Dear design office,

We buy equipment for publicly owned restaurants in about forty towns: civic halls, museums and spa hotels. Waiting staff are hard to find, and those we have spend the evening walking between kitchen and table. We shall tender for a self-driving robot that brings covered dishes and bottles to a table, announces itself, notices when the guests have taken their food, and drives back. We expect to order 200 a year.

It should carry 15 kg: 9 kg of dishes and 6 kg of drinks. That means four 260 mm plates with food up to 120 mm high, and at least four full wine bottles, each 75 mm across, 300 mm tall and 1.2 kg. Seated guests help themselves, so the plates should stand 450 to 600 mm above the floor.

Our aisles are narrow. The robot must turn round within a 1 m circle and be no taller than 800 mm. It should drive at 0.8 m/s and stop from that speed within 300 mm on a dry floor. It will meet ramps of up to 5 degrees, door thresholds of 10 mm, floors wet from mopping, and open stairs, which it must not drive down. Two people load it into a van, so it should weigh no more than 50 kg empty.

One charge must last a nine-hour shift, and it should recharge overnight with nobody present. It needs an emergency stop to EN ISO 13850 that works without software.

Our own technicians do the repairs. They must be able to change a wheel or the battery with ordinary hand tools. Spills must not reach the electrics.

The tender is judged largely on price. We aim at 7,500 euros per robot.

Kind regards,
Head of Purchasing, Municipal Restaurants Consortium

# The design

**1. What the rooms ask of the drive**

I budget 45 kg empty, so 60 kg loaded.

- A 5 degree ramp pulls back with 60 × 9.81 × sin 5° = 51 N. Rolling resistance, taken as 4% of the weight, adds 24 N.
- With 140 mm tyres that is 75 × 0.07 / 2 = 2.6 N m a wheel.
- A guest may lean on the tray with 300 N.
- Thresholds may jolt the battery at 5 g.

**2. Four plates set the diameter, and the bottles go elsewhere**

Four 260 mm plates at 266 mm pitch reach a radius of 133√2 + 130 = 318 mm. A round deck of 338 mm radius with an 8 mm spill rim holds them. Two tiers of two plates would be narrower, but guests would reach for the lower plates beneath the upper ones, and each tier would need its own weighing.

Bottles on the deck would need a cover over 300 mm high, and nobody could take one without uncovering the food. I put them low, in two bins sunk into the flanks and tilted out by 21 degrees. The cover is then only 166 mm high. Steel cradles carry the bins, so the body shell bears no bottles.

**3. Turning in 1 m: the driven axle at the centre**

Two driven wheels stand 460 mm apart on the centre line, with four swivel castors around them. If the axle were 150 mm further back, the front, 384 mm ahead of centre, would sweep a 1,070 mm circle.

The wheels are 24 V hub motors of 3 N m rated and 9 N m peak torque, driving directly. That covers the 2.6 N m of the ramp without a gearbox to buy. Each turns in two 6002 bearings and has a 4 N m power-off brake, against 51 × 0.07 / 2 = 1.8 N m to stand on the ramp.

**4. Keeping the drive wheels on the floor**

With six rigid wheels, the driven pair would hang 8.6 mm clear at the foot of a ramp (170 × tan 5° × 230 / 400). Each wheel therefore sits on an aluminium arm that swings 5.7 degrees about a 10 mm pin, 100 mm from the axle: 9.9 mm of travel each way. A 4.4 N/mm spring, compressed by 34 mm at 60 mm from the pin, and the wheel's own weight press the tyre down with about 117 N.

The arm trails. The ground force acts 70 mm below the pin, so driving presses the tyre down and braking lightens it.

- Climbing on a wet floor (friction 0.3), the two tyres grip with 2 × 0.3 × 117 / (1 − 0.21) = 89 N, against the 75 N needed. A leading arm would give 58 N and slip.
- Braking on a dry floor (friction 0.5) gives 2 × 0.5 × 117 / (1 + 0.35) = 87 N, or 1.44 m/s². From 0.8 m/s, with 50 ms of delay, that is 222 + 40, or about 260 mm.

**5. Seeing stairs and people**

Four infrared sensors look down through the front and rear windows and meet the floor 336 mm ahead of the castors, beyond the 260 mm stop on a dry floor. Laser scanners and ultrasonic sensors share these windows. A floating lip stands 10 mm proud of the body and presses on contact strips all round.

**6. A lid that stays where it is left**

A lift-off cover would need a free table. Mine hinges at the rear and opens 75 degrees. It weighs about 4.1 kg and closes with 11.8 N m. Two friction inserts resist closing with 16 N m but opening with only 8, so raising it takes (11.8 + 8) / 0.733 = 27 N at the handle, and up to 50 N until its catch magnets let go. The handle is the pod that holds the two eye cameras. An aluminium hoop stiffens the lid's rim.

**7. Noticing that the food is gone**

The deck rests on three load cells under an aluminium tray frame. A 300 N lean on the deck's edge beyond a pin loads that cell with 300 × (1 + 2 × 338 / 272) / 3 = 349 N. With its share of deck and dishes that is about 39 kg, so the cells are rated at 50 kg. Twelve set screws, 1.2 mm under the deck's edge, stop it from tipping. Below lies a bowl with a drain and a raised collar round the cable connector.

**8. Power, stop and cables**

Nine hours from 25.6 V × 20 Ah = 512 Wh allows 57 W on average. The battery lies between the wheels. Two contacts under the rear meet a charging dock, and a socket serves as reserve.

The stop button is on the rear plate of the lid. Each of its two contacts feeds the coil of one of two relays in series, which cut the drive supply. The computer stays on.

Motor cables leave through the hollow axles. The tray's cables part at one sealed connector in the waist. The eye cables follow the lid's rim and cross beside the hinge.

**9. Making 200 a year**

- Bell, bowl, bumper lip and dome: vacuum formed, with 3 degrees of draft and round corners. I allow 100,000 euros for an injection mould of this size. Over a year's robots that is 500 euros for each shell, too much of a 7,500 euro price.
- Bins: injection moulded in ABS. There are 400 a year, and their inner dividers can't be formed from one sheet.
- Bands, windows, sensor bars and rim ledge: flat plastic, laser cut and bent hot, so each curves one way only.
- Chassis, base plate, webs, cradles and battery tray: laser-cut steel with pressed-in nuts.
- Tray frame, top plate and panels: laser-cut aluminium, to save weight high up. The two tip rails are of it too, with one bend each.
- Arms and hinge parts: milled aluminium. Pins and spacers: turned.
- Pillars, eye pod and small holders: printed in nylon powder, as their grooves and pockets would need costly tools.
- Deck: routed plywood.
- Bought: motors, castors, battery, computer, driver, sensors and hinge inserts.

**10. Assembly and service**

1. Bolt webs, posts, castors and sprung arms to the chassis plate.
2. Fit sensors, pillars and bumper mounts to the base plate and bolt it on from below, with the tip rails under it.
3. Raise the battery on its tray. Add cradles, electronics panels and top plate.
4. Drop in bands and windows, hang the lip, then lower the bell.
5. Add bowl, connector, spacers and tray frame.
6. Bond in ledge and seal. Fit bins, deck and dome.

The bins come out after two screws each, and their openings are the service hatches. With the robot on stands and the cables unplugged through these hatches, a wheel drops out after two more screws and the battery comes down after four.

**11. Check against the brief**

- Payload: 9 kg on the deck and 3 kg in each bin, to be load tested. Each bin has three places, but three full bottles weigh 3.6 kg, so only two may be full. Four full bottles: met.
- Plates and food: met. There is about 150 mm of height above the deck at the plates' outer edge, and plate and food need 7 + 120 = 127.
- Plate height: met, 531 mm, between 450 and 600.
- Turning circle: met, about 850 mm over the bins and 890 mm with bottles leaning out, within 1,000.
- Height: met, 700 mm of the 800 allowed.
- Speed: 110 rpm gives 0.8 m/s. Met, except in rooms with open stairs, where 0.7 m/s is the limit, and down ramps, where it is 0.35 m/s: missed there. This stays open: either stronger arm springs must give the tyres more grip, or the buyer must be asked about the lower speeds. The computer holds both limits: at installation, every ramp and every room with open stairs is marked on its map.
- Stopping: 260 mm by calculation, to be tested.
- Ramp: torque suffices, and lip and tip rails clear the ramp's foot by over 4 mm. Facing down a wet ramp, grip is only 58 N against 51 N of slope, so even from 0.35 m/s it would need about 540 mm to stop. The computer therefore makes it back down every ramp, at 0.35 m/s at most: braking then presses the tyres down, and (89 − 51) / 60 = 0.63 m/s² stops it in about 115 mm. To be tested.
- Thresholds: the lowest screw heads and the tip rails are 17 mm up. The castors need a run-up of about 0.3 m/s. To be tested.
- Stairs: on a dry floor the sensors' reach exceeds the calculated stop. On a wet one (friction 0.3) the same sum gives about 370 mm from 0.8 m/s, which is too long, so the computer limits speed in any room with open stairs to 0.7 m/s, for about 290 mm. This holds wet or dry, since nothing on board feels a wet floor. To be tested.
- Mass: estimated at 41 kg, possibly 45. Met on either figure, to be weighed. The strips and sensors still to be added must stay within the 5 kg left below 50.
- Nine hours: not shown. Computer, USB devices and fan take 22.5 W, and rolling at 0.8 m/s takes 24 × 0.8 = 19 W. Brakes, other sensors and all losses have to be added, and the average tested against 57 W.
- Announcing itself, noticing that the food is gone, driving back: loudspeakers, load cells and scanners are provided. The software isn't shown here; all three have to be tested in a full room.
- Overnight charging: 20 Ah at 5 A takes a little over four hours. The dock itself is still to be designed, and docking to be tested.
- Emergency stop: the circuit needs no software. Conformity is to be tested.
- Wheel and battery changes: met, with hand tools and stands.
- Spills: bowl, collar and drain are provided, to be tested. Round each bin, though, a 3 mm gap lets wine run into the bell: missed until a seal closes it, which isn't in the model yet.
- Price: not costed. Formed shells, gearless drive and catalogue parts serve it, but parts and assembly have to be priced against the 7,500 euros before the tender.

Two more weak spots remain. Eye pod, bowl rim and bins stand out beyond the bumper, so walls and table edges are left to scanners and cameras, and the flanks have no scanner. A turning bin could strike a child: all three need contact strips that stop the wheels, and each flank a sensor that stops a turn in time, at some cost. That need is missed: how the strips run over removable bins and a lifting lid, where their cables part, and how far each sensor must see have to be worked out. Raising the lid may also tip an empty robot: I estimate 29 N m against about 32 at 45 kg, and only about 26 at 41 kg. The first machine must settle it. A guest's 300 N on the deck's front edge asks 300 × (0.338 − 0.17) = 50 N m, which is more than either.

Two tip rails under the base plate therefore reach 310 mm to front and rear. They end 10 mm inside the bumper lip's opening, so that the lip can move. At 17 mm above the floor they clear a ramp's foot by 17 − 140 × tan 5° = 4.8 mm, and they meet the floor once the robot leans 7 degrees. About their ends the guest then asks 300 × 0.09 = 27 N m and the lid at most 50 × 0.69 = 35, against 41 × 9.81 × 0.27 = 109 N m of weight, with the centre of mass taken as 300 mm up. To be tested.

The model below has none of these strips and sensors yet. I'll release no robot without them and the seals round the bins, nor before it has shown that it keeps to the ramp and stair rules.

design.py (build123d, millimetres) builds the pieces and their assembly, and ends with product, the parts list, where each made piece names the folder of its shop programs. Its other words: bodies: what moves as one, the first standing still; joins: how the copies of a body hold; joints: a tree, each at 0 in the pose drawn; holds_by: the pair that keeps a setting, or hand, or load; stops: copies that meet at the end of a range; rolls: how it runs on the floor; springs: their two ends; cables: drawn only; order: each copy with the way it comes from, and how far; show: about six seconds of the product at work; along: threaded on before the wire is fixed; bends: pressed aside as the other moves; carries: the load of its use; yearly: how many are made in a year; spec: the ratings, loads, sizes and flows of such a product; drives: what moves each axis; tools: tool points with their payload. Part 1 of 3:

FILE: design.py
"""Restaurant food delivery robot: a bell on two sprung hub motors, a covered dish tray and two bottle bins.

The face looks along -y. An azimuth is counted from the face towards +x.
"""

import math
from functools import cache

from build123d import *


# ---------------------------------------------------------------- sizes: the outside
HEIGHT = 700
BASE_R = 345
RIM_R, RIM_Z = 356, 530  # the bowl's rim
WAIST_Z = 473
DRAFT = 3  # on all formed shells
TRIM = 10  # a formed wall runs on this far past its rim before it is trimmed

# A formed shell: rim radius, rim height, height of its closed end, wall, and its outline from the rim on.
# In the outline a number is a straight, a pair is (radius, turn), and None is the straight that makes up the height.
BELL_Z, BELL_T = 98, 3.2
FLANGE_T = 3  # the bell's crown keeps nearly the sheet's gauge in forming, and is faced down to this
BELL = (BASE_R, BELL_Z, WAIST_Z + BELL_T - FLANGE_T, BELL_T, (None, (600, 8), (320, 50), (18, -58), (8, 87)))
BOWL_T, BOWL_SLOPE = 3.2, 11
BOWL = (RIM_R, RIM_Z, WAIST_Z, BOWL_T, (8, (20, 90 - DRAFT - BOWL_SLOPE), None, (100, BOWL_SLOPE)))
DOME_Z, DOME_T = 534, 3
DOME = (RIM_R, DOME_Z, HEIGHT, DOME_T, (None, (72, 90 - DRAFT)))
LEDGE_R, LEDGE_T, LEDGE_END = 342, 10, 165  # the white ring round the deck: inside radius, section, and the azimuth where it ends
HOOP_IN, HOOP_OUT, HOOP_T = 339, 352.6, 5  # the white ring in the dome's rim
HOOP_CHORD, HOOP_BACK, HINGE_BAY = 313, 330, 168  # it passes inside the hinge
SEAL_R, SEAL_W, SEAL_H = 348.5, 5, 5  # the shut dome squeezes it to 4
LIP_Z, LIP_TOP, LIP_T = 20, 47, 3
LIP_R = 355  # 10 proud of the bell, so that an obstacle meets the bumper first
LIP = (LIP_R, LIP_TOP, LIP_Z, LIP_T, (None, (10, 90 - DRAFT)))
LIP_HOLE_R, LIP_LUG = 335, 14  # open floor and the radius of its four lugs
# The lip meets its contact strip after 0.5, switches it after 2.5 and bottoms on the base plate after 8; the nearest fixed part lies 8.5 behind it.
STRIP_GAP, STRIP_ARC = 0.5, 179

BAND_Z, BAND_H, BAND_T = 73, 48.5, 3  # middle height, height and thickness of bands and windows
BAND_R, WINDOW_R = 341, 340  # inside radii
PILLAR_AZ, PILLAR_HALF, PILLAR_CORE = 27, 1.65, 0.8  # degrees
BAND_HALF = 90 - PILLAR_AZ - PILLAR_CORE - 0.1
WINDOW_HALF = PILLAR_AZ - PILLAR_CORE - 0.1
BAR_H, BAR_T, BAR_HALF = 40, 2, 13.7
SONAR_AZ, SONAR_D, SONAR_HEAD, SONAR_L = 8.2, 18, 28, 24
SONAR_HOLE = SONAR_D + 0.4

BIN_AZ, BIN_TILT = 73, 21
BIN_EDGE_R, BIN_EDGE_Z = 344, 118  # where its floor and outer wall would meet
BIN_D, BIN_W, BIN_H, BIN_T = 202, 264, 180, 3
BIN_CORNER, BIN_HEEL, BIN_BLEND, BIN_DRAFT, BIN_BLANK = 32, 16, 10, 1, 260
BIN_SCREWS, BIN_HOLE = [(-55, -38), (-55, 38)], 8  # wide, so that the bin is centred in its opening before it is screwed down
DIVIDER_PITCH, DIVIDER_H, DIVIDER_TOP, DIVIDER_FOOT, DIVIDER_T, DIVIDER_DRAFT, DIVIDER_ROOT = 86, 95, 58, 80, 2.9, 0.5, 1  # three places for bottles
PORT_R, PORT_Z, PORT_RISE = 325, 260, 25  # the bell's opening for a bin, and the way it is routed
PORT = [(0, -141, 860), (136, -125, 32), (139, 128, 54), (118, 160, 44), (0, 185, 430)]  # 3 clear of the bin all round

CHEST_RISE, CHEST_W, CHEST_H = 31, 104, 42  # rise: the slope of the bell's normal there
LENS_R, LENS_T, LENS_SUNK = 340, 3, 0.9
HOLDER_W, HOLDER_H, HOLDER_BACK, DEPTH_PITCH = 128, 58, 19, 112
LAMP_RISE, LAMP_STEP, LAMP_D = 55, 7.6, 12
PANEL_PLAY = 0.2  # round lamps, buttons and the socket

POD_Z, POD_R, POD_W, POD_H, POD_T = 586, 384, 274, 68, 2.5
EYE_AZ, EYE_D, EYE_GLASS, GLASS_T = 15.5, 60, 55, 2
EYE_FRONT, EYE_BACK, EYE_WIRE = 0.8, 23, 14  # depths behind the pod's face
EYE_WAY = 9  # passes a camera's plug
CAMERA_W, CAMERA_PITCH, CAMERA_SEAT = 32, 28, 16
POD_SCREW_AZ, POD_SCREW_DZ, POD_SCREW_HOLE, POD_WIRE_HOLE = 7, 19, 4, 8

DECK_R, DECK_Z, DECK_T = 338, 523, 8
DECK_RIM_W, DECK_RIM_H, DECK_WELL_R = 8, 2, 10  # keeps 0.6 l of what is spilt on the deck
DECK_CHORD = 296  # room for the hinge and its cables
FINGER_AZ, FINGER_R, FINGER_W = (-30, 150), 306, 28  # notches to lift it by
PLATE_D, PLATE_PITCH, PLATE_WELL = 260, 266, 7
BOTTLE_D, BOTTLE_H = 75, 300

HINGE_Y, HINGE_Z, HINGE_R, LID_OPEN = 349, 543.5, 10, 75
LEAF_W, LEAF_H, LEAF_CORNER = 138, 82.5, 3  # height above the hinge axis
LEAF_FACE, LEAF_GAP = -1, 0.3
REAR_T, REAR_LOW, REAR_RELIEF, REAR_TAP = 27, HINGE_R + 0.6, 15, 13  # the inner plate and its step round the barrel
POCKET_W, POCKET_Y0, POCKET_Y1, POCKET_DEEP, POCKET_R = 78, 16, 76, 23, 7  # in it, for the stop button
HOOP_SCREWS = [(x, 324) for x in (-56, -22, 22, 56)]
NOTCH_W, NOTCH_Z = LEAF_W + 1, HINGE_Z + HINGE_R + 0.5  # in the dome, for the barrel
LEAF_SCREWS = [(x, z) for x in (-52, 52) for z in (24, 70)]
FOOT_W, FOOT_T, FOOT_PLAY, FOOT_TOE = 36, 11, 0.5, 300
INSERT_D, INSERT_SHAFT, INSERT_GRIP = 12, 8, 17
CATCH_R, CATCH_W, CATCH_D = 331, 96, 18  # magnets and keepers are bonded flush with the faces that meet at the dome's rim
HOLDER_SCREWS = [(x, -CATCH_R) for x in (-20, 20)]
MAGNET_D, MAGNET_HOLE, MAGNET_T, MAGNET_PITCH, KEEPER_D, KEEPER_T = 10, 10.1, 3, 38, 12, 2
CLIP_Z, CLIP_AZ = DOME_Z + HOOP_T + 6, (20, 55, 90, 125, 160)  # the camera cables follow the dome's rim

# ---------------------------------------------------------------- sizes: running gear, all of it
WHEEL_D, WHEEL_W, TRACK = 140, 45, 460
AXLE_Z = WHEEL_D / 2
AXLE_D, AXLE_FLATS, AXLE_SLOT, HUB_D = 15, 12, 15.1, 114
BRAKE_D, BRAKE_L = 64, 22  # on the hub's outer face
ARM_X, ARM_W, ARM_L, ARM_R, ARM_SWING = 178, 30, 100, 13, 5.7
ARM_NOSE = AXLE_FLATS / 2 - 0.3  # half its height; the cap closes the 0.3
CAP_T, CAP_L, CAP_PITCH = 6, 46, 28
BUFFER_Y, BUFFER_D, BUFFER_H = 37, 15, 10
PIN_D, BUSH_D, BUSH_L, BUSH_FLANGE = 10, 12, 10, 1
PIN_SHANK, PIN_HEAD, PIN_HEAD_T, PIN_GROOVE, PIN_GROOVE_W, PIN_TIP = 9.96, 15, 3, 8, 1.05, 2.5  # DIN 6799 groove
BRACKET_T, BRACKET_L, BRACKET_PITCH = 3, 44, 24
ARM_PLAY, CLIP_PLAY = 0.8, 0.8  # end play in the fork and under the clip: the bent fork's width holds 0.5 each way
BRACKET_IN = ARM_W + 2 * BUSH_FLANGE + ARM_PLAY
BRACKET_OUT = BRACKET_IN + 2 * BRACKET_T
PIN_GRIP = BRACKET_OUT + CLIP_PLAY
SPRING_ARM, SPRING_D, SPRING_WIRE, SPRING_COILS, SPRING_FREE, SPRING_FITTED = 60, 24, 2.5, 9, 96, 62  # 4.4 N/mm
SEAT_D, SEAT_DEEP = 25, 3
CUP_D, CUP_BORE, CUP_FLANGE, CUP_FLANGE_T, CUP_PILOT, CUP_END, CUP_PCD = 30, 26, 50, 4, 2.5, 3, 40
CASTOR_X, CASTOR_Y, CASTOR_WELL = 150, 200, 71
CASTOR_D, CASTOR_W, CASTOR_H, CASTOR_OFF = 75, 25, 100, 30
CASTOR_PL, CASTOR_PW, CASTOR_T, CASTOR_HX, CASTOR_HY = 77, 67, 2.5, 61.5, 51.5
CASTOR_HUB, CASTOR_AXLE, CASTOR_RACE, CASTOR_RH = 32, 8, 50, 9

# ---------------------------------------------------------------- sizes: frame, all of it
SHEET, BEND_R = 2, 2
CLEAR = {3: 3.4, 4: 4.5, 5: 5.5, 6: 6.6, 8: 9}  # ISO 273 medium
CLINCH = {3: (4.2, 6.3, 1.5), 4: (5.4, 7.9, 2), 5: (6.4, 8.7, 2), 6: (8.7, 11, 4), 8: (10.5, 12.7, 5.5)}  # hole, body and height of a self-clinching nut
MOUNT_D, MOUNT_H, MOUNT_R, MOUNT_AZ = 10, 15, 321, (60, 120, 240, 300)
FLOOR_R, FLOOR_Z = 341, LIP_Z + LIP_T + MOUNT_H  # the base plate
FLOOR_TOP = FLOOR_Z + SHEET
TAB_AZ, TAB_R, TAB_W, TAB_TOP, TAB_ROOT = (70, 110, 250, 290), 340, 48, 108, 333  # they back the bands and centre the bell
CHASSIS_Z, CHASSIS_T = CASTOR_H, 4
CHASSIS_TOP = CHASSIS_Z + CHASSIS_T
GROMMET_D, MOTOR_WAY, SPEAKER_WAY = 20, (138, 100), (118, 60)  # where cables pass the chassis plate
WELL_X0, WELL_X1, WELL_Y = TRACK / 2 - 27, TRACK / 2 + 27, 74  # wheel wells
WEB_X, WEB_L, WEB_FLANGE, WEB_SCREWS = 68, 300, 30, (-135, 0, 135)
POST, POST_X, POST_Y, POST_CORE, POST_TAP = 20, 85, 80, 4.2, 14  # 20 x 20 profile with slot 6
TOP_R, TOP_T, WAIST_PCD, WAIST_HOLE, FLANGE_R = 152, 4, 280, 90, 126
TOP_Z = WAIST_Z - FLANGE_T - TOP_T
POST_L = TOP_Z - CHASSIS_TOP
CRADLE_IN, CRADLE_OUT, CRADLE_FOOT, CRADLE_W, CRADLE_PITCH = 151, 283, 23, 110, 76
BATTERY_W, BATTERY_L, BATTERY_H, BATTERY_PLAY = 122.4, 244.4, 140, 0.4
BAY_W, BAY_L, TRAY_L, TRAY_SIDE, STRAP_W, PAD_T, PAD_GAP = 131, 300, 340, 22, 30, 4, 2.8
TRAY_SCREWS = [(x, y) for x in (-45, 45) for y in (-160, 160)]
TRAY_W, TRAY_CORNER = BATTERY_W - 8, 6  # of the tray's two tongues
STRAP_SCREWS = [(0, -139), (0, 139)]
# The tip rails end 10 inside the lip's opening and clear the foot of a 5 degree ramp by 4.8.
RAIL_X, RAIL_EDGE, RAIL_Z, RAIL_T, RAIL_L, RAIL_ROUND, RAIL_PITCH, RAIL_NUT_WAY = 73, 94, 17, 3, 632, 6, 550, 9
FRAME_R, FRAME_RIM, FRAME_HUB, FRAME_T, FRAME_TOP, FRAME_FILLET = 345, 330, 112, 10, DECK_Z - 3, 10  # the tray frame
SPOKES = {0: (48, 44), 60: (38, 24), 120: (48, 44), 180: (90, 48), 240: (48, 44), 300: (38, 24)}  # azimuth: widths at hub and rim
FRAME_Z = FRAME_TOP - FRAME_T
SPACER_D, SPACER_L, SPIGOT_D, SPIGOT_HOLE = 20, FRAME_Z - TOP_Z - TOP_T, 10, 11
GASKET_T, GASKET_SQUEEZE = 5, 1
SPIGOT_L = FLANGE_T + BOWL_T + GASKET_T - GASKET_SQUEEZE
COLLAR_H, COLLAR_BORE = 12, WAIST_HOLE - 5
DRAIN_R, DRAIN_AZ, DRAIN_D = 174, 150, 8  # at the bowl's lowest place, outside the bell's neck
CELL_AZ, CELL_R, CELL_L, CELL_W = (0, 120, 240), 237, 80, 12.7
CELL_FIXED, CELL_LOAD = (-35, -20), 35  # its holes, from its middle
CELL_SLOT = (20, 58, 21)  # middle, length and width of the opening over its free end
DECK_PIN_D, DECK_PIN_H, DECK_PIN_COLLAR, DECK_PIN_BORE, DECK_PIN_SUNK = 12, 5, 18, 8, 4.4
DECK_SEAT_D, DECK_SEAT_L, DECK_SEAT_H = DECK_PIN_D + 1, DECK_PIN_D + 7, DECK_PIN_H + 0.5  # three radial slots take up any error in the pins' places
DECK_PIN_SEAT = DECK_Z - FRAME_Z
OVERLOAD_AZ, OVERLOAD_R, OVERLOAD_GAP = (15, 45, 75, 105, 135, 160), 335, 1.2  # on both sides: screws that catch the deck's edge under a leaning hand
FOOT_SCREWS = [(x, y) for x in (-11, 11) for y in (308, 327)]
FOOT_DOWELS, DOWEL_D, DOWEL_L, DOWEL_SLIP = [(0, 305), (0, 331)], 4, 16, 4.02
DOWEL_SLOT = 5  # length of the foot's slot for the front dowel

# ---------------------------------------------------------------- sizes: electrics, all of them
PANEL_W, PANEL_H, PANEL_T, PANEL_Z, PANEL_PITCH, STANDOFF_D, STANDOFF_H = 190, 220, 2.5, 300, 200, 4.2, 10
UNIT_Y, BOARD_Y = -50, 52  # places on a panel
BOARD_T, BOARD_R, BOARD_HOLE = 1.6, 3, 3.2
COMPUTER, COMPUTER_PITCH = (122, 86), (112, 76)
DRIVER, DRIVER_PITCH = (150, 97), (140, 76)
MOTION, MOTION_PITCH = (130, 84), (118, 72)
POWER, POWER_PITCH = (140, 90), (128, 78)
MAIN_FUSE, FUSE_PEG = (-32, -12), 2.4  # on the power board
FAN, FAN_T, FAN_PITCH, FAN_BORE = 60, 15, 50, 57
POWER_PLUGS = {"computer": (-49, 37), "button": (-35, 37), "fan": (-20, 37), "dock": (2, 37), "socket": (17, 37), "link": (39, 37), "stop": (47, 28),
               "battery": (-54, -18), "lamps": (-50, 8), "motors": (54, -18)}
MOTION_PLUGS = {"cell 3": (-43, 35), "cell 1": (-27, 35), "lid": (-12, 35), "cell 2": (3, 35), "link": (23, 35), "driver": (43, 35), "left speaker": (-58, 0),
                "right speaker": (58, 0), "front": (-37, -35), "host": (-13, -35), "battery": (12, -35), "rear": (37, -35)}
COMPUTER_PLUGS = {"left eye": (-36, 36), "host": (-13, 36), "depth camera": (4, 36), "right eye": (36, 36), "rear scanner": (-52, 0), "supply": (52, 0),
                  "front scanner": (0, -36)}
DRIVER_PLUGS = {"can": (-40, 43.5), "supply": (14, 43.5), "right": (-50, -43.5), "left": (50, -43.5)}
BATTERY_PLUGS = [(26, side * (BATTERY_L / 2 - 20)) for side in (-1, 1)]  # CAN at the front, power at the rear
LIDAR_Y, LIDAR_PITCH, LIDAR_RISE = 255, 46, 25
# The cliff sensors look out through the base windows and meet the floor at x 256, y 506: outside the tyres, and 336 ahead of the castors.
# The loaded robot stops from 0.8 m/s in 260, with friction 0.5 and 50 ms of delay.
CLIFF_X, CLIFF_Y, CLIFF_Z, CLIFF_AIM, CLIFF_DIP, CLIFF_PITCH = 110, 305, 76, 36, 17, 28
CLIFF_W, CLIFF_HEAD, CLIFF_HEEL, CLIFF_FIX = 40, 8.5, 30, 22  # their brackets
SPEAKERS, SPEAKER_PITCH = [(-128, 80), (128, 80)], 78
DOCK_Y, DOCK_PITCH, DOCK_SCREW_PITCH, DOCK_T, DOCK_COLLAR = 205, 48, 94, 12, 4
CONTACT_D, CONTACT_T, CONTACT_BOSS, CONTACT_TAP, CONTACT_DRILL = 26, 3, 10, 8.5, 11
CONTACT_BOSS_H = DOCK_T + DOCK_COLLAR  # so the terminal is clamped on metal
STOP_H, STOP_PANEL, STOP_WELL, STOP_WAY = 60, 4, 26, 24  # the stop button faces out of the rear plate, 604 above the floor
SWITCH_AZ, BUTTON_RISE, SOCKET_RISE = -110, 24, 14  # power button and charging socket, behind the left bin
STOP_D, STOP_TRAVEL, SOCKET_D = 16, 4, 12
HALL_L, HALL_W, HALL_H = 19, 8, 5  # under the middle magnet
HALL_Z = DOME_Z - HALL_H - 0.2
COUPLING_D, COUPLING_UP, COUPLING_DOWN = 30, 27, 22  # the tray's connector in the top plate

LEAD_IN, EDGE = 0.5, 1  # chamfers
WASHER_T, BIN_WASHER_T = 1, 2  # ISO 7093 M4, DIN 7349 M5
SINK = {4: 9, 5: 11.2}  # ISO 10642
SIDES = (-1, 1)
LOW = (Align.CENTER, Align.CENTER, Align.MIN)
CUT, COMMON = Mode.SUBTRACT, Mode.INTERSECT


# ---------------------------------------------------------------- geometry
def sin(degrees):
    return math.sin(math.radians(degrees))


def cos(degrees):
    return math.cos(math.radians(degrees))


def tan(degrees):
    return math.tan(math.radians(degrees))


def polar(r, azimuth):
    return r * sin(azimuth), -r * cos(azimuth)


def radial(r, azimuth, z, rise=0):
    """A plane that looks outward at that place, tipped up by rise."""
    return Plane((*polar(r, azimuth), z), (cos(azimuth), sin(azimuth), 0), (*polar(cos(rise), azimuth), sin(rise)))


def corners(pitch, x=0, y=0):
    return [(x + i * pitch[0] / 2, y + j * pitch[1] / 2) for i in SIDES for j in SIDES]


def both_sides(half):
    """A symmetric outline from its right half."""
    return half + [(-x, y, r) for x, y, r in reversed(half) if x]


def rod(d, z0, z1, at=((0, 0),), mode=Mode.ADD):
    with Locations(*[(x, y, z0) for x, y in at]):
        Cylinder(d / 2, z1 - z0, align=LOW, mode=mode)


def slab(w, l, z0, z1, at=((0, 0),), mode=Mode.ADD):
    with Locations(*[(x, y, z0) for x, y in at]):
        Box(w, l, z1 - z0, align=LOW, mode=mode)


def countersunk(d, places):
    with Locations(*places):
        CounterSinkHole(CLEAR[d] / 2, SINK[d] / 2, 20, 90)


def holes(d, at):
    with Locations(*at):
        Circle(d / 2, mode=CUT)


def rounded(points):
    """A sketch through corners (x, y, radius)."""
    spots, ends = [Vector(x, y) for x, y, _ in points], []
    with BuildSketch() as outline:
        with BuildLine():
            for before, here, after, (_, _, r) in zip(spots[-1:] + spots, spots, spots[1:] + spots, points):
                a, b = (before - here).normalized(), (after - here).normalized()
                half = a.get_angle(b) / 2
                ends.append((here + a * (r / tan(half)), here + b * (r / tan(half))))
                if r:
                    ThreePointArc(ends[-1][0], here + (a + b).normalized() * (r / sin(half) - r), ends[-1][1])
            for (_, start), (end, _) in zip(ends, ends[1:] + ends):
                Line(start, end)
        make_face()
    return outline.sketch


def sector(r0, r1, az0, az1):
    middle = (az0 + az1) / 2
    with BuildSketch() as outline:
        with BuildLine():
            for r in (r0, r1):
                ThreePointArc(polar(r, az0), polar(r, middle), polar(r, az1))
            for azimuth in (az0, az1):
                Line(polar(r0, azimuth), polar(r1, azimuth))
        make_face()
    return outline.sketch


def folded(points, thickness=SHEET, radius=BEND_R):
    """The section of a bent sheet about its middle line."""
    spots = [Vector(*p) for p in points]
    runs = [(b - a).normalized() for a, b in zip(spots, spots[1:])]
    faces = {side: [] for side in SIDES}
    for spot, a, b in zip(spots, runs[:1] + runs, runs + runs[-1:]):
        left = Vector(-a.Y - b.Y, a.X + b.X) / (1 + a.dot(b))
        for side in SIDES:
            corner, turn = spot + left * (side * thickness / 2), side * a.cross(b).Z
            faces[side].append((corner.X, corner.Y, 0 if abs(turn) < 1e-6 else radius + thickness * (turn < 0)))
    return rounded(faces[1] + faces[-1][::-1])


def outline_of(shell, inset=0):
    """A shell's straights and arcs as points (r, z), inset from its outer face."""
    rim_r, rim_z, end_z, _, moves = shell
    way = math.copysign(1, end_z - rim_z)

    def walk(free):
        heading, runs = 90 + DRAFT, []
        r, h = rim_r - TRIM * cos(heading) - inset * sin(heading), inset * cos(heading) - TRIM * sin(heading)
        for k, move in enumerate(moves):
            if isinstance(move, tuple):
                arm, turn = math.copysign(move[0], move[1]) - inset, move[1]
                run = [(r + arm * (sin(heading + f * turn) - sin(heading)), h - arm * (cos(heading + f * turn) - cos(heading))) for f in (0, 0.5, 1)]
                heading += turn
            else:
                length = (move or free) + TRIM * (k == 0)
                run = [(r, h), (r + length * cos(heading), h + length * sin(heading))]
            r, h = run[-1]
            runs.append([(r, rim_z + way * h) for r, h in run])
        return runs

    short, long = walk(0)[-1][-1][1], walk(1)[-1][-1][1]
    return walk((end_z - way * inset - short) / (long - short))


@cache
def spun(shell, inset=0):
    """All that lies inside a shell's face."""
    runs = outline_of(shell, inset)
    first, last = runs[0][0], runs[-1][-1]
    with BuildPart() as solid:
        with BuildSketch(Plane.XZ):
            with BuildLine():
                for run in runs:
                    (Line if len(run) == 2 else ThreePointArc)(*run)
                Polyline(last, (0, last[1]), (0, first[1]), first)
            make_face()
        revolve(axis=Axis.Z)
    return solid.part.rotate(Axis.Z, 135)


def trim_rim(shell):
    slab(3 * RIM_R, 3 * RIM_R, *sorted(shell[1:3]), mode=COMMON)


def on_shoulder(azimuth, rise):
    """The plane that touches the bell's shoulder where its normal rises so steeply."""
    (r, z), radius, start = outline_of(BELL)[2][0], BELL[4][2][0], DRAFT + BELL[4][1][1]
    return radial(r + radius * (cos(rise) - cos(start)), azimuth, z + radius * (sin(rise) - sin(start)), rise)


def on_dome(azimuth, z):
    return radial(RIM_R - (z - DOME_Z) * tan(DRAFT), azimuth, z, DRAFT)


def bin_plane(side):
    """The underside of a bin's floor; x runs outward and down."""
    azimuth = side * BIN_AZ
    out, axis = Vector(*polar(cos(BIN_TILT), azimuth), -sin(BIN_TILT)), Vector(*polar(sin(BIN_TILT), azimuth), cos(BIN_TILT))
    return Plane(Vector(*polar(BIN_EDGE_R, azimuth), BIN_EDGE_Z) - out * (BIN_D / 2), out, axis)


def down(x, y, z):
    """Places a screw that is driven from above, or a nut that stands on a face."""
    return Location((x, y, z))


def up(x, y, z):
    return Location((x, y, z), (180, 0, 0))


def spot(place, x=0, y=0, z=0):
    return (place * Pos(x, y, z)).position


def plan(places):
    return [(place.position.X, place.position.Y) for place in places]


# ---------------------------------------------------------------- places
ENDS = [Rot(0, 0, 0), Rot(0, 0, 180)]  # front, rear
CHEST = on_shoulder(0, CHEST_RISE)
LAMPS = [on_shoulder(180 + k * LAMP_STEP, LAMP_RISE).location for k in (-1, 0, 1)]
PORTS = [radial(PORT_R, side * BIN_AZ, PORT_Z, PORT_RISE) for side in SIDES]
BINS = [bin_plane(side).location for side in SIDES]
CRADLES = [Rot(0, 0, side * BIN_AZ - 90) for side in SIDES]
CRADLE_HOLES = [(r, v * CRADLE_PITCH / 2) for r in (CRADLE_IN - 13, CRADLE_OUT + 13) for v in SIDES]
CRADLE_SCREWS = [cradle * down(*p, CHASSIS_TOP + SHEET) for cradle in CRADLES for p in CRADLE_HOLES]
BUTTON, SOCKET = (on_shoulder(SWITCH_AZ, rise).location for rise in (BUTTON_RISE, SOCKET_RISE))
DRAIN = polar(DRAIN_R, DRAIN_AZ)
HINGE = Location((0, HINGE_Y, HINGE_Z), (DRAFT, 0, 0))
STOP = HINGE * Location((0, HINGE_R, STOP_H), (-90, 0, 0))
INNER_PLATE = HINGE * Pos(0, LEAF_FACE - DOME_T) * Rot(90, 0, 0)
INSERTS = [HINGE * Rot(0, 90 * side, 0) * Pos(0, 0, LEAF_W / 2) for side in SIDES]
EYES = [radial(POD_R, side * EYE_AZ, POD_Z).location * Rot(0, 0, 90 - 90 * side) for side in SIDES]
CAMERA_HOLES = [(k * CAMERA_PITCH / 2, k * CAMERA_PITCH / 2) for k in SIDES]
BEZEL_HOLES = [(x, -y) for x, y in CAMERA_HOLES]
MAGNETS = [(k * MAGNET_PITCH, -CATCH_R) for k in (-1, 1, 0)]  # two catch, the last works the Hall switch
CLIPS = [on_dome(side * azimuth, CLIP_Z).location * up(0, 0, -DOME_T - 0.09) for side in SIDES for azimuth in CLIP_AZ]
POD_SEATS = [on_dome(i * POD_SCREW_AZ, POD_Z + j * POD_SCREW_DZ).location for i in SIDES for j in SIDES]
POD_WIRE = on_dome(0, POD_Z - POD_SCREW_DZ).location
SONARS = [end * radial(WINDOW_R + BAND_T + BAR_T, side * SONAR_AZ, BAND_Z).location for end in ENDS for side in SIDES]
PILLAR_HOLES = [polar(325, PILLAR_AZ + k * 1.7) for k in SIDES]
PILLAR_SCREWS = [end * up(side * x, y, FLOOR_Z) for end in ENDS for side in SIDES for x, y in PILLAR_HOLES]
MOUNTS = [polar(MOUNT_R, azimuth) for azimuth in MOUNT_AZ]
PIVOTS = [Pos(side * ARM_X, -ARM_L, AXLE_Z) for side in SIDES]
PINS = [pivot * Rot(0, 90 * side, 0) * Pos(0, 0, BRACKET_OUT / 2) for pivot, side in zip(PIVOTS, SIDES)]
WHEELS = [Plane((side * TRACK / 2, 0, AXLE_Z), (0, side, 0), (side, 0, 0)).location for side in SIDES]
BRACKET_HOLES = [(side * ARM_X, -ARM_L + k * BRACKET_PITCH / 2) for side in SIDES for k in SIDES]
BUFFERS = [(side * ARM_X, BUFFER_Y) for side in SIDES]
SPRINGS = [(side * ARM_X, SPRING_ARM - ARM_L) for side in SIDES]
SPRING_Z = AXLE_Z + ARM_R - SEAT_DEEP
CUP_H = SPRING_Z + SPRING_FITTED + CUP_END - CHASSIS_TOP
CUP_HOLES = [polar(CUP_PCD / 2, 120 * k) for k in range(3)]
CUP_SCREWS = [(x + u, y + v) for x, y in SPRINGS for u, v in CUP_HOLES]
CASTORS = [Location((x, y, CASTOR_H), (0, 0, -90)) for x, y in corners((2 * CASTOR_X, 2 * CASTOR_Y))]
CASTOR_HOLES = plan(castor * Pos(*p) for castor in CASTORS for p in corners((CASTOR_HX, CASTOR_HY)))
GROMMETS = [(side * x, y) for x, y in (MOTOR_WAY, SPEAKER_WAY) for side in SIDES]
WEBS = [end * Pos(WEB_X, 0, FLOOR_TOP) for end in ENDS]
WEB_HOLES = [(side * POST_X, side * y) for side in (1, -1) for y in WEB_SCREWS]
RAIL_HOLES = corners((2 * POST_X, RAIL_PITCH))
POSTS = corners((2 * POST_X, 2 * POST_Y))
WAIST_HOLES = [polar(WAIST_PCD / 2, 60 * k) for k in range(6)]
CELLS = [Location((*polar(CELL_R, azimuth), FRAME_Z - CELL_W), (0, 0, azimuth - 90)) for azimuth in CELL_AZ]
CELL_HOLES = plan(cell * Pos(x, 0) for cell in CELLS for x in CELL_FIXED)
DECK_PINS = plan(cell * Pos(CELL_LOAD, 0) for cell in CELLS)
OVERLOADS = [polar(OVERLOAD_R, side * azimuth) for side in SIDES for azimuth in OVERLOAD_AZ]
COUPLING = Pos(0, 0, TOP_Z + TOP_T)
FRONT, REAR = (radial(POST_Y + POST / 2, azimuth, PANEL_Z).location for azimuth in (0, 180))
PANEL_HOLES = corners((2 * POST_X, PANEL_PITCH))
MOTION_SCREWS, POWER_SCREWS = corners(MOTION_PITCH), corners(POWER_PITCH)
FRONT_STANDOFFS = corners(COMPUTER_PITCH, 0, UNIT_Y) + [(x, y + BOARD_Y) for x, y in MOTION_SCREWS]
REAR_STANDOFFS = [(x, y + BOARD_Y) for x, y in POWER_SCREWS]
STANDOFFS = [FRONT * Pos(*p) for p in FRONT_STANDOFFS] + [REAR * Pos(*p) for p in REAR_STANDOFFS]
FAN_HOLES, DRIVER_HOLES = corners((FAN_PITCH, FAN_PITCH), 0, UNIT_Y), corners(DRIVER_PITCH, 0, UNIT_Y)
AT_COMPUTER, AT_MOTION = FRONT * Pos(0, UNIT_Y, STANDOFF_H), FRONT * Pos(0, BOARD_Y, STANDOFF_H)
AT_DRIVER, AT_POWER = REAR * Pos(0, UNIT_Y, PANEL_T), REAR * Pos(0, BOARD_Y, STANDOFF_H)
LIDARS = [end * Pos(0, -LIDAR_Y, FLOOR_TOP + LIDAR_RISE) for end in ENDS]
LIDAR_HOLES = plan(lidar * Pos(k * LIDAR_PITCH / 2, 0) for lidar in LIDARS for k in SIDES)
CLIFF_BRACKETS = [end * Location((side * CLIFF_X, -CLIFF_Y, FLOOR_TOP), (0, 0, side * CLIFF_AIM)) for end in ENDS for side in SIDES]
CLIFF_SEAT = Location((0, 0, CLIFF_Z - FLOOR_TOP), (CLIFF_DIP - 90, 0, 0))  # a sensor looks along its -z
CLIFFS = [bracket * CLIFF_SEAT for bracket in CLIFF_BRACKETS]
CLIFF_EARS, CLIFF_FEET = ([(k * CLIFF_PITCH / 2, y) for k in SIDES] for y in (0, CLIFF_FIX))
CLIFF_HOLES = plan(bracket * Pos(*p) for bracket in CLIFF_BRACKETS for p in CLIFF_FEET)
SPEAKER_HOLES = [(x, y + k * SPEAKER_PITCH / 2) for x, y in SPEAKERS for k in SIDES]
SENSOR_HOLES = LIDAR_HOLES + CLIFF_HOLES + SPEAKER_HOLES
CONTACTS = [(k * DOCK_PITCH / 2, DOCK_Y) for k in SIDES]
DOCK_HOLES = [(k * DOCK_SCREW_PITCH / 2, DOCK_Y) for k in SIDES]
DISHES = corners((PLATE_PITCH, PLATE_PITCH))
BOTTLE_SEAT = Pos(BIN_D / 2 - BIN_HEEL, 0, BIN_HEEL) * Rot(0, BIN_DRAFT, 0) * Pos(BIN_HEEL - BIN_T - BOTTLE_D / 2, 0, BIN_T - BIN_HEEL)
BOTTLES = [BINS[k] * Pos(0, v) * BOTTLE_SEAT for k, v in ((0, DIVIDER_PITCH), (1, 0), (1, DIVIDER_PITCH))]


# ---------------------------------------------------------------- shells
@cache
def make_bell():
    with BuildPart() as bell:
        add(spun(BELL))
        add(spun(BELL, BELL_T), mode=CUT)
        trim_rim(BELL)
        rod(2 * BASE_R, WAIST_Z, WAIST_Z + 1, mode=CUT)
        with BuildSketch(*PORTS):
            add(rounded(both_sides(PORT)))
        extrude(amount=90, both=True, mode=CUT)
        with BuildSketch(CHEST):
            SlotOverall(CHEST_W, CHEST_H)
        extrude(amount=20, both=True, mode=CUT)
        with Locations(*LAMPS):
            rod(LAMP_D + PANEL_PLAY, -10, 5, mode=CUT)
        for place, d in ((BUTTON, STOP_D), (SOCKET, SOCKET_D)):
            with Locations(place):
                rod(d + PANEL_PLAY, -10, 5, mode=CUT)
        rod(2 * FLANGE_R, WAIST_Z - 10, WAIST_Z + 1, mode=CUT)
        rod(SPIGOT_HOLE, WAIST_Z - 10, WAIST_Z + 1, WAIST_HOLES, CUT)
    return bell.part


@cache
def make_bowl():
    with BuildPart() as bowl:
        add(spun(BOWL))
        add(spun(BOWL, BOWL_T), mode=CUT)
        trim_rim(BOWL)
        rod(WAIST_HOLE, WAIST_Z - 1, WAIST_Z + 10, mode=CUT)
        rod(SPIGOT_HOLE, WAIST_Z - 1, WAIST_Z + 10, WAIST_HOLES, CUT)
        rod(DRAIN_D, WAIST_Z - 1, WAIST_Z + 10, [DRAIN], CUT)
    return bowl.part


LEDGE_HALF = LEDGE_END / 2 - 0.05


@cache
def make_rim_ledge():
    """Half of the white ring round the deck. Bonded into the bowl's rim, it hangs that rim on the tray frame and carries the seal."""
    return curved_strip(LEDGE_R, LEDGE_T, LEDGE_HALF, RIM_Z - FRAME_TOP)


@cache
def dome_body(inset=0):
    """The dome's inside or outside, with the flat that the hinge leaf lies on."""
    with BuildPart() as body:
        add(spun(DOME, inset))
        with Locations(HINGE):
            slab(300, 40, -40, 200, [(0, LEAF_FACE - inset + 20)], CUT)
    return body.part


@cache
def make_dome():
    with BuildPart() as dome:
        add(dome_body())
        add(dome_body(DOME_T), mode=CUT)
        trim_rim(DOME)
        slab(NOTCH_W, 40, DOME_Z - 1, NOTCH_Z, [(0, HINGE_Y)], CUT)
        with Locations(HINGE * Rot(90, 0, 0)):
            rod(CLEAR[5], -5, 15, LEAF_SCREWS, CUT)
            rod(STOP_WAY, -5, 15, [(0, STOP_H)], CUT)
        with Locations(*POD_SEATS):
            rod(POD_SCREW_HOLE, -10, 5, mode=CUT)
        with Locations(POD_WIRE):
            rod(POD_WIRE_HOLE, -10, 5, mode=CUT)
    return dome.part


@cache
def lip_opening():
    with BuildSketch() as opening:
        Circle(LIP_HOLE_R)
        for azimuth in MOUNT_AZ:
            with Locations(polar(MOUNT_R + LIP_LUG, azimuth)):
                SlotOverall(4 * LIP_LUG, 2 * LIP_LUG, rotation=azimuth - 90, mode=CUT)
        fillet([v for v in opening.vertices() if min((Vector(v) - Vector(*p)).length for p in MOUNTS) < 2 * LIP_LUG and Vector(v).length > LIP_HOLE_R - 1], 6)
    return opening.sketch


@cache
def make_lip():
    with BuildPart() as lip:
        add(spun(LIP))
        add(spun(LIP, LIP_T), mode=CUT)
        trim_rim(LIP)
        extrude(lip_opening(), amount=LIP_TOP, dir=(0, 0, 1), mode=CUT)
        rod(CLEAR[4], 0, LIP_TOP, MOUNTS, CUT)
    return lip.part


def curved_strip(r, thickness, half, height, round_ends=False, bores=()):
    """Sheet bent hot about z, half degrees to each side of -y."""
    with BuildPart() as strip:
        extrude(sector(r, r + thickness, -half - 10 * round_ends, half + 10 * round_ends), amount=height / 2, both=True)
        if round_ends:
            with BuildPart(mode=COMMON):
                extrude(sector(r - 10, r + 10, -half, half), amount=height, both=True)
                with Locations(*[radial(r, side * half, 0).location for side in SIDES]):
                    rod(height - 0.02, -9, 9)
        for azimuth in bores:
            with Locations(radial(r, azimuth, 0).location):
                rod(SONAR_HOLE, -5, 10, mode=CUT)
    return strip.part


@cache
def make_band():
    return curved_strip(BAND_R, BAND_T, BAND_HALF, BAND_H)


@cache
def make_window():
    return curved_strip(WINDOW_R, BAND_T, WINDOW_HALF, BAND_H, bores=(-SONAR_AZ, SONAR_AZ))


@cache
def make_sensor_bar():
    return curved_strip(WINDOW_R + BAND_T, BAR_T, BAR_HALF, BAR_H, True, (-SONAR_AZ, SONAR_AZ))


LENS_H = CHEST_H - 0.8
LENS_HALF = math.degrees((CHEST_W - CHEST_H) / 2 / (LENS_R + LENS_T))
LENS_SEAT = Pos(0, 0, -LENS_R - LENS_T - LENS_SUNK) * Rot(-90, 0, 0)


@cache
def make_chest_lens():
    return curved_strip(LENS_R, LENS_T, LENS_HALF, LENS_H, True)


@cache
def make_camera_holder():
    """Bonded inside the bell, with the lens on its front and the depth camera in its back"""
    with BuildPart() as holder:
        with BuildSketch(Plane.XY.offset(-HOLDER_BACK)):
            RectangleRounded(HOLDER_W, HOLDER_H, 14)
        extrude(amount=HOLDER_BACK)
        add(CHEST.location.inverse() * spun(BELL, BELL_T + 0.1), mode=COMMON)
        add(LENS_SEAT * curved_strip(LENS_R - 0.05, 2 * LENS_T, LENS_HALF, LENS_H + 0.6, True), mode=CUT)
        with BuildSketch():
            SlotOverall(CHEST_W - 8, CHEST_H - 8)
        extrude(amount=-HOLDER_BACK, mode=CUT)
        rod(2.3, -HOLDER_BACK, 8.6 - HOLDER_BACK, [(k * DEPTH_PITCH / 2, 0) for k in SIDES], CUT)
    return holder.part


@cache
def make_right_pillar():
    """The white post between window and band. Their ends drop into its grooves, and its tongue centres the bell."""
    left, right, sill, top = PILLAR_AZ - PILLAR_HALF, PILLAR_AZ + PILLAR_HALF, BAND_Z - BAND_H / 2, BELL_Z - 1
    with BuildPart() as pillar:
        with BuildSketch(Plane.XY.offset(FLOOR_TOP)):  # foot
            add(sector(319, 333, left - 1.2, right + 1.2))
        extrude(amount=14)
        with BuildSketch(Plane.XY.offset(sill - 1)):
            add(sector(329, BASE_R + 0.5, left, right))
        extrude(amount=top - sill + 1)
        with BuildSketch(Plane.XY.offset(sill)):  # grooves
            add(sector(WINDOW_R - 0.3, WINDOW_R + BAND_T + 0.3, left - 1, PILLAR_AZ - PILLAR_CORE))
            add(sector(BAND_R - 0.3, BAND_R + BAND_T + 0.3, PILLAR_AZ + PILLAR_CORE, right + 1))
        extrude(amount=BAND_H + 1, mode=CUT)
        with BuildSketch(Plane.XY.offset(top)):  # tongue
            add(sector(333, TAB_R + 0.8, PILLAR_AZ - PILLAR_CORE + 0.1, PILLAR_AZ + PILLAR_CORE - 0.1))
        extrude(amount=TAB_TOP - top)
        chamfer(pillar.edges().group_by(Axis.Z)[-1].filter_by(GeomType.CIRCLE).sort_by(SortBy.RADIUS)[-1], 3)
        rod(2.8, FLOOR_TOP, FLOOR_TOP + 12.5, PILLAR_HOLES, CUT)
    return pillar.part


@cache
def make_left_pillar():
    with BuildPart() as pillar:
        add(mirror(make_right_pillar(), Plane.YZ, mode=Mode.PRIVATE))
    return pillar.part


@cache
def bin_body(inset=0):
    grown = 2 * (inset * tan(BIN_DRAFT) - inset)
    with BuildPart() as body:
        with BuildSketch(Plane.XY.offset(inset)):
            RectangleRounded(BIN_D + grown, BIN_W + grown, BIN_CORNER + grown / 2)
        extrude(amount=BIN_BLANK - inset, taper=-BIN_DRAFT)
        fillet(body.edges().group_by(Axis.Z)[0], BIN_HEEL - inset)
    return body.part


@cache
def above_bin(margin=20, top=BIN_BLANK + 10):
    """The air over a bin's rim, which is flat outside the bell and flush with the shoulder inside it."""
    with BuildPart() as air:
        slab(BIN_D + 200, BIN_W + 200, BIN_H, BIN_BLANK + 20)
        add(BINS[1].inverse() * spun(BELL), mode=CUT)
        fillet([e for e in air.faces().sort_by(Axis.Z)[0].edges() if e.geom_type != GeomType.LINE], BIN_BLEND)
        slab(BIN_D + 2 * margin, BIN_W + 2 * margin, BIN_H - 1, top, mode=COMMON)
    return air.part


@cache
def bin_dividers():
    """Two fins on the outer wall, well below the rim, which keep the bottles upright and apart"""
    wall, root, tip = BIN_D / 2 - BIN_T, DIVIDER_T / 2, DIVIDER_T / 2 - DIVIDER_H * tan(DIVIDER_DRAFT)
    with BuildPart() as fins:
        with BuildSketch(Plane.YZ):
            with Locations(*[(k * DIVIDER_PITCH / 2, 0) for k in SIDES]):
                Polygon((-root, 0), (root, 0), (tip, DIVIDER_H), (-tip, DIVIDER_H), align=None)
        extrude(amount=BIN_D)
        with BuildSketch(Plane.XZ):
            add(rounded([(wall - DIVIDER_FOOT, 0, 0), (BIN_D, 0, 0), (BIN_D, DIVIDER_H, 0), (wall - DIVIDER_TOP, DIVIDER_H, 12)]))
        extrude(amount=BIN_W, both=True, mode=COMMON)
        add(bin_body(BIN_T / 2), mode=COMMON)
    return fins.part


@cache
def make_bin():
    with BuildPart() as box:
        add(bin_body())
        add(bin_body(BIN_T), mode=CUT)
        add(above_bin(), mode=CUT)
        add(bin_dividers())
        fillet(box.edges(Select.NEW), DIVIDER_ROOT)
        rod(BIN_HOLE, 0, BIN_T, BIN_SCREWS, CUT)
    return box.part


# ---------------------------------------------------------------- head
@cache
def make_eye_pod():
    """Stands on the dome's wall and is its handle."""
    back = radial(300, 0, POD_Z)
    with BuildPart() as pod:
        with BuildSketch(back):
            SlotOverall(POD_W, POD_H)
        extrude(amount=100)
        rod(2 * POD_R, POD_Z - POD_H, POD_Z + POD_H, mode=COMMON)
        fillet(pod.faces().sort_by(Axis.Y)[0].edges(), 2)
        with BuildPart(mode=CUT):
            with BuildSketch(back):
                SlotOverall(POD_W - 2 * POD_T, POD_H - 2 * POD_T)
            extrude(amount=100)
            rod(2 * (POD_R - POD_T), POD_Z - POD_H, POD_Z + POD_H, mode=COMMON)
            with Locations(*EYES):
                rod(EYE_D + 4, -EYE_BACK - 2, 5, mode=CUT)
            with Locations(*POD_SEATS):
                rod(9, -3, 40, mode=CUT)
        add(spun(DOME), mode=CUT)
        with Locations(*EYES):
            rod(EYE_D, -EYE_BACK, 5, mode=CUT)
            rod(2.8, -EYE_BACK - 5, 0, BEZEL_HOLES, CUT)
        with Locations(*[eye * Pos(0, 0, -EYE_WIRE) * Rot(0, -90, 0) for eye in EYES]):
            rod(EYE_WAY, 0, EYE_D / 2 + 4, mode=CUT)  # cable way
        with Locations(*POD_SEATS):
            rod(2.8, -4, 12, mode=CUT)
    return pod.part


@cache
def make_eye_bezel():
    with BuildPart() as bezel:
        rod(EYE_D - 0.6, -EYE_BACK, -EYE_FRONT)
        chamfer(bezel.edges().group_by(Axis.Z)[0], 0.8)
        rod(EYE_GLASS + 0.4, -EYE_FRONT - GLASS_T, 0, mode=CUT)
        rod(EYE_GLASS - 3, 2 - EYE_BACK, 0, mode=CUT)
        rod(5.5, 2 - EYE_BACK, -CAMERA_SEAT, corners((CAMERA_PITCH, CAMERA_PITCH)))
        rod(1.7, 1 - EYE_BACK, -CAMERA_SEAT, CAMERA_HOLES, CUT)
        rod(1.7, -EYE_BACK, -CAMERA_SEAT - 1, BEZEL_HOLES, CUT)
        slab(EYE_D - CAMERA_W, EYE_WAY, -EYE_BACK, EYE_WAY / 2 - EYE_WIRE, [(-EYE_D / 2, 0)], CUT)  # open to the back: the lead lies in it while the eye goes in
    return bezel.part


@cache
def make_eye_window():
    with BuildPart() as window:
        rod(EYE_GLASS, 0, GLASS_T)
    return window.part


@cache
def make_hinge_leaf():
    """The outer face of the white rear plate, with two knuckles; the hinge axis is x."""
    with BuildPart() as leaf:
        with BuildSketch(Plane.YZ):
            Circle(HINGE_R)
            Polygon((-HINGE_R, 0), (HINGE_R, 0), (HINGE_R, LEAF_H), (LEAF_FACE, LEAF_H), (LEAF_FACE, HINGE_R), (-HINGE_R, HINGE_R), align=None)
        extrude(amount=LEAF_W / 2, both=True)
        fillet(leaf.edges().filter_by(Axis.Y).group_by(Axis.Z)[-1], LEAF_CORNER)
        slab(FOOT_W + 2 * FOOT_PLAY, 3 * HINGE_R, -HINGE_R, HINGE_R + LEAF_GAP, mode=CUT)
        with Locations(Rot(0, 90, 0)):
            rod(INSERT_D, -LEAF_W / 2, LEAF_W / 2, mode=CUT)
        with Locations(*[Location((x, HINGE_R, z), (-90, 0, 0)) for x, z in LEAF_SCREWS]):
            CounterSinkHole(CLEAR[4] / 2, SINK[4] / 2, 2 * HINGE_R, 90)
        with Locations(HINGE.inverse() * STOP):
            rod(STOP_D + PANEL_PLAY, -2 * HINGE_R, 0, mode=CUT)
            rod(STOP_WELL, -2 * HINGE_R, -STOP_PANEL, mode=CUT)
    return leaf.part


REAR_SOLE = INNER_PLATE.inverse() * Pos(0, 0, DOME_Z + HOOP_T)


@cache
def rear_outline():
    return rounded(both_sides([(LEAF_W / 2, -HINGE_R / 2, 0), (LEAF_W / 2, LEAF_H, LEAF_CORNER)]))


@cache
def make_rear_plate():
    """Clamps the dome to the hinge leaf from inside, passes the hinge's torque to the dome hoop, and covers the stop button's back."""
    with BuildPart() as plate:
        extrude(rear_outline(), amount=REAR_T, dir=(0, 0, 1))
        slab(LEAF_W, 2 * REAR_LOW, 0, REAR_RELIEF, mode=CUT)
        for low, deep in ((0, REAR_RELIEF), (POCKET_Y0, POCKET_DEEP)):
            with BuildSketch():
                with Locations((0, (low + POCKET_Y1) / 2)):
                    RectangleRounded(POCKET_W, POCKET_Y1 - low, POCKET_R)
            extrude(amount=deep, mode=CUT)
        rod(4, 0, REAR_TAP, LEAF_SCREWS, CUT)
        rod(3.3, 0, REAR_TAP + 3, LEAF_SCREWS, CUT)
        with Locations(REAR_SOLE):
            slab(2 * LEAF_W, 2 * REAR_T, -10, 0, [(0, HOOP_BACK)], CUT)
            rod(4, 0, REAR_TAP, HOOP_SCREWS, CUT)
            rod(3.3, 0, REAR_TAP + 3, HOOP_SCREWS, CUT)
    return plate.part


@cache
def make_dome_hoop():
    """Bonded into the dome's rim with an elastic adhesive, it keeps that rim round. Its two outer magnets hold 24 N; seal and hinge push back with 15."""
    with BuildSketch() as opening:
        Circle(HOOP_IN)
        with Locations((0, HOOP_CHORD + 20)):
            Rectangle(2 * HOOP_IN, 40, mode=CUT)
        with Locations((0, CATCH_D / 2 - CATCH_R - 20)):
            RectangleRounded(CATCH_W, 40, 6, mode=CUT)
        fillet([v for v in opening.vertices() if Vector(v).length > HOOP_IN - 0.01 and abs(v.Y) > 1], 4)
    with BuildPart() as hoop:
        with BuildSketch():
            Circle(HOOP_OUT)
            add(opening.sketch, mode=CUT)
            with Locations((0, HOOP_BACK + 20)):
                RectangleRounded(HINGE_BAY, 40, 4, mode=CUT)
            holes(MAGNET_HOLE, MAGNETS)
        extrude(amount=HOOP_T)
        countersunk(4, [up(*p, 0) for p in HOOP_SCREWS])
    return hoop.part


@cache
def foot_outline():
    heel = 90 + DRAFT - LID_OPEN + math.degrees(math.asin(LEAF_GAP / HINGE_R))
    toe, sole = FOOT_TOE - HINGE_Y, FRAME_TOP - HINGE_Z

    def tangents(a, b, r):
        """The corner between two flats of the barrel that look towards a and b."""
        reach = HINGE_R / cos((b - a) / 2)
        return reach * cos((a + b) / 2), reach * sin((a + b) / 2), r

    throat = (-0.5, -(HINGE_R + 0.5 * sin(heel)) / cos(heel), 5.5)
    return rounded([(toe, sole, 1), (-0.5, sole, 1), throat, tangents(heel - 90, heel, 0), tangents(heel, 105, HINGE_R - 0.1),
                    tangents(105, 180, HINGE_R - 0.1), (-HINGE_R, sole + FOOT_T, 5.5), (toe, sole + FOOT_T, 1)])

@cache
def make_hinge_foot():
    """Stands on the tray frame's rim, located by a dowel in a hole and squared by one in a slot; its heel stops the open dome"""
    front, rear = [(x, y - HINGE_Y) for x, y in FOOT_DOWELS]
    with BuildPart() as foot:
        with BuildSketch(Plane.YZ):
            add(foot_outline())
            Circle(INSERT_SHAFT / 2, mode=CUT)
        extrude(amount=FOOT_W / 2, both=True)
        countersunk(5, [down(x, y - HINGE_Y, FRAME_TOP + FOOT_T - HINGE_Z) for x, y in FOOT_SCREWS])
        rod(DOWEL_SLIP, FRAME_TOP - HINGE_Z, 0, [rear], CUT)
        with BuildSketch(Plane.XY.offset(FRAME_TOP - HINGE_Z)):
            with Locations(front):
                SlotOverall(DOWEL_SLOT, DOWEL_SLIP, rotation=90)
        extrude(amount=FOOT_T, mode=CUT)
    return foot.part


@cache
def deck_outline(inset=0):
    """Notched for the hinge, the catch and two fingers"""
    notches = [(180, DECK_CHORD, HINGE_BAY + 8), (0, CATCH_R - CATCH_D / 2 - 4, CATCH_W + 8), *[(azimuth, FINGER_R, FINGER_W) for azimuth in FINGER_AZ]]
    with BuildSketch() as outline:
        Circle(DECK_R - inset)
        for azimuth, r, width in notches:
            with Locations(Location(polar(r + 50, azimuth), azimuth)):
                RectangleRounded(width + 2 * inset, 100 + 2 * inset, 8 + inset, mode=CUT)
        if not inset:
            fillet([v for v in outline.vertices() if Vector(v).length > DECK_R - 0.01 and abs(v.Y) > 1], 4)
    return outline.sketch


@cache
def make_deck():
    with BuildPart() as deck:
        extrude(deck_outline(), amount=DECK_T + DECK_RIM_H, dir=(0, 0, 1))
        with BuildSketch(Plane.XY.offset(DECK_T)):
            add(deck_outline(DECK_RIM_W + DECK_WELL_R))
            offset(amount=DECK_WELL_R)
        extrude(amount=DECK_RIM_H, mode=CUT)
        with BuildSketch():
            with Locations(*[Location(pin, azimuth - 90) for pin, azimuth in zip(DECK_PINS, CELL_AZ)]):
                SlotOverall(DECK_SEAT_L, DECK_SEAT_D)
        extrude(amount=DECK_SEAT_H, mode=CUT)
    return deck.part


@cache
def make_deck_pin():
    """Carries and locates the deck on a load cell"""
    top = DECK_PIN_SEAT + DECK_PIN_H
    with BuildPart() as pin:
        rod(DECK_PIN_COLLAR, 0, DECK_PIN_SEAT)
        rod(DECK_PIN_D, 0, top)
        chamfer(pin.edges().group_by(Axis.Z)[-1], EDGE)
        rod(CLEAR[4], 0, top, mode=CUT)
        rod(DECK_PIN_BORE, top - DECK_PIN_SUNK, top, mode=CUT)
    return pin.part


@cache
def make_tray_frame():
    """A wheel of six spokes. The load cells hang under three of them; its rim carries the bowl's rim, the hinge, the catch and the deck's stops"""
    with BuildSketch() as windows:
        Circle(FRAME_RIM)
        Circle(TOP_R, mode=CUT)
        for azimuth, (root, tip) in SPOKES.items():
            with Locations(Rot(0, 0, azimuth + 180)):
                add(rounded(both_sides([(root / 2, TOP_R - 12, 0), (tip / 2, FRAME_RIM + 2, 0)])), mode=CUT)
        fillet([v for v in windows.vertices() if abs(v.Y) > 1], FRAME_FILLET)
    with BuildPart() as frame:
        with BuildSketch():
            Circle(FRAME_R)
            Circle(FRAME_HUB, mode=CUT)
            add(windows.sketch, mode=CUT)
            with Locations(*[Location(polar(CELL_R + CELL_SLOT[0], azimuth), azimuth - 90) for azimuth in CELL_AZ]):
                SlotOverall(*CELL_SLOT[1:], mode=CUT)
            with Locations((0, 6 - CATCH_R)):  # for the dome switch's lead
                SlotOverall(22, 10, rotation=90, mode=CUT)
            holes(5, OVERLOADS + FOOT_SCREWS)
            holes(4, HOLDER_SCREWS)
            holes(DOWEL_D, FOOT_DOWELS)  # H7
        extrude(amount=FRAME_T)
        countersunk(5, [down(*p, FRAME_T) for p in WAIST_HOLES + CELL_HOLES])
    return frame.part


@cache
def make_switch_holder():
    """Stands on the tray frame and stops the shut dome; holds the two keepers and the Hall switch under its magnets"""
    with BuildPart() as holder:
        slab(CATCH_W, CATCH_D, FRAME_TOP, DOME_Z, [(0, -CATCH_R)])
        fillet(holder.edges().filter_by(Axis.Z), 5)
        rod(2 * LEDGE_R - 1, FRAME_TOP, DOME_Z, mode=COMMON)
        rod(KEEPER_D + 0.5, DOME_Z - KEEPER_T, DOME_Z, MAGNETS[:2], CUT)
        slab(HALL_L + 0.6, HALL_W + 0.6, HALL_Z, DOME_Z, MAGNETS[2:], CUT)
        rod(7, FRAME_TOP, DOME_Z, MAGNETS[2:], CUT)
        countersunk(4, [down(*p, DOME_Z - 1) for p in HOLDER_SCREWS])
        rod(SINK[4], DOME_Z - 1, DOME_Z, HOLDER_SCREWS, CUT)
    return holder.part


@cache
def make_waist_spacer():
    """Its spigot passes bowl and bell, so that the waist screw clamps metal only"""
    with BuildPart() as spacer:
        rod(SPIGOT_D, 0, SPIGOT_L)
        rod(SPACER_D, SPIGOT_L, SPACER_L)
        chamfer(spacer.edges().group_by(Axis.Z)[0], LEAD_IN)
        rod(CLEAR[5], 0, SPACER_L, mode=CUT)
    return spacer.part


@cache
def make_cable_collar():
    """Sealed into the bowl's floor: keeps what is spilt away from the connector, the battery and the boards"""
    with BuildPart() as collar:
        rod(WAIST_HOLE - 0.6, -BOWL_T - 2, COLLAR_H)
        rod(COLLAR_BORE, -BOWL_T - 2, COLLAR_H, mode=CUT)
        fillet(collar.edges().filter_by(GeomType.CIRCLE), 0.8)
        add(make_ring(COLLAR_BORE, WAIST_HOLE + 12, 2))
    return collar.part


# ---------------------------------------------------------------- frame
@cache
def make_base_plate():
    """Carries the sensors, the battery, the pillars and the bumper"""
    with BuildPart() as plate:
        with BuildSketch():
            Circle(FLOOR_R)
            RectangleRounded(BAY_W, BAY_L, 1, mode=CUT)
            holes(2 * CASTOR_WELL, plan(CASTORS))
            with Locations(*plan(WHEELS)):
                RectangleRounded(WELL_X1 - WELL_X0, 2 * WELL_Y, 8, mode=CUT)
            with Locations(*[(x, 0) for x, _ in BUFFERS]):  # a wheel comes out through here, with its axle cap
                RectangleRounded(2 * ARM_W, CAP_L + 6, 6, mode=CUT)
            with Locations(*[(side * TRACK / 2 + side * BRAKE_L, 0) for side in SIDES]):
                RectangleRounded(WELL_X1 - WELL_X0, BRAKE_D + 8, 8, mode=CUT)
            with Locations(*[Location(polar(TAB_ROOT + 10, azimuth), azimuth) for azimuth in TAB_AZ]):  # bend reliefs
                Rectangle(TAB_W + 6, 20, mode=CUT)
            with Locations(*SPEAKERS):
                with GridLocations(0, 8, 1, 7):
                    SlotOverall(22, 4, mode=CUT)
            holes(15, CONTACTS)
            holes(3.9, DOCK_HOLES + plan(PILLAR_SCREWS))
            holes(CLINCH[4][0], BUFFERS)
            holes(CLINCH[3][0], SENSOR_HOLES)
            holes(CLEAR[4], MOUNTS)
            holes(CLEAR[5], WEB_HOLES)
            holes(CLINCH[5][0], TRAY_SCREWS + RAIL_HOLES)
        extrude(amount=SHEET)
        middle = TAB_R - SHEET / 2
        with BuildSketch(*[Plane((0, 0, 0), (*polar(1, azimuth), 0), (*polar(1, azimuth - 90), 0)) for azimuth in TAB_AZ]):
            add(folded([(TAB_ROOT - 8, SHEET / 2), (middle, SHEET / 2), (middle, TAB_TOP - FLOOR_Z)]))
        extrude(amount=TAB_W / 2, both=True)
    return plate.part


@cache
def make_chassis_plate():
    """Carries castors, suspension, column and bin cradles"""
    front = [(95, -185, 15), (105, -246, 10), (196, -246, 10), (202, -165, 20), (290, -140, 10), (316, -30, 10)]
    well = [(WELL_X1, -30, 4), (WELL_X1, -WELL_Y, 6), (WELL_X0, -WELL_Y, 6)]
    rear = [(WELL_X0, 150, 20), (196, 246, 10), (105, 246, 10), (95, 185, 15)]
    with BuildPart() as plate:
        with BuildSketch():
            add(rounded(both_sides(front + well + rear)))
            RectangleRounded(BAY_W, BATTERY_L + 16, 2, mode=CUT)
            holes(GROMMET_D, GROMMETS)
            holes(CLINCH[8][0], CASTOR_HOLES)
            holes(CLINCH[6][0], BRACKET_HOLES)
            holes(CUP_D + 0.4, SPRINGS)
            holes(4, CUP_SCREWS + BUFFERS + plan(CRADLE_SCREWS))
            holes(CLEAR[5], POSTS + WEB_HOLES)
        extrude(amount=CHASSIS_T)
    return plate.part
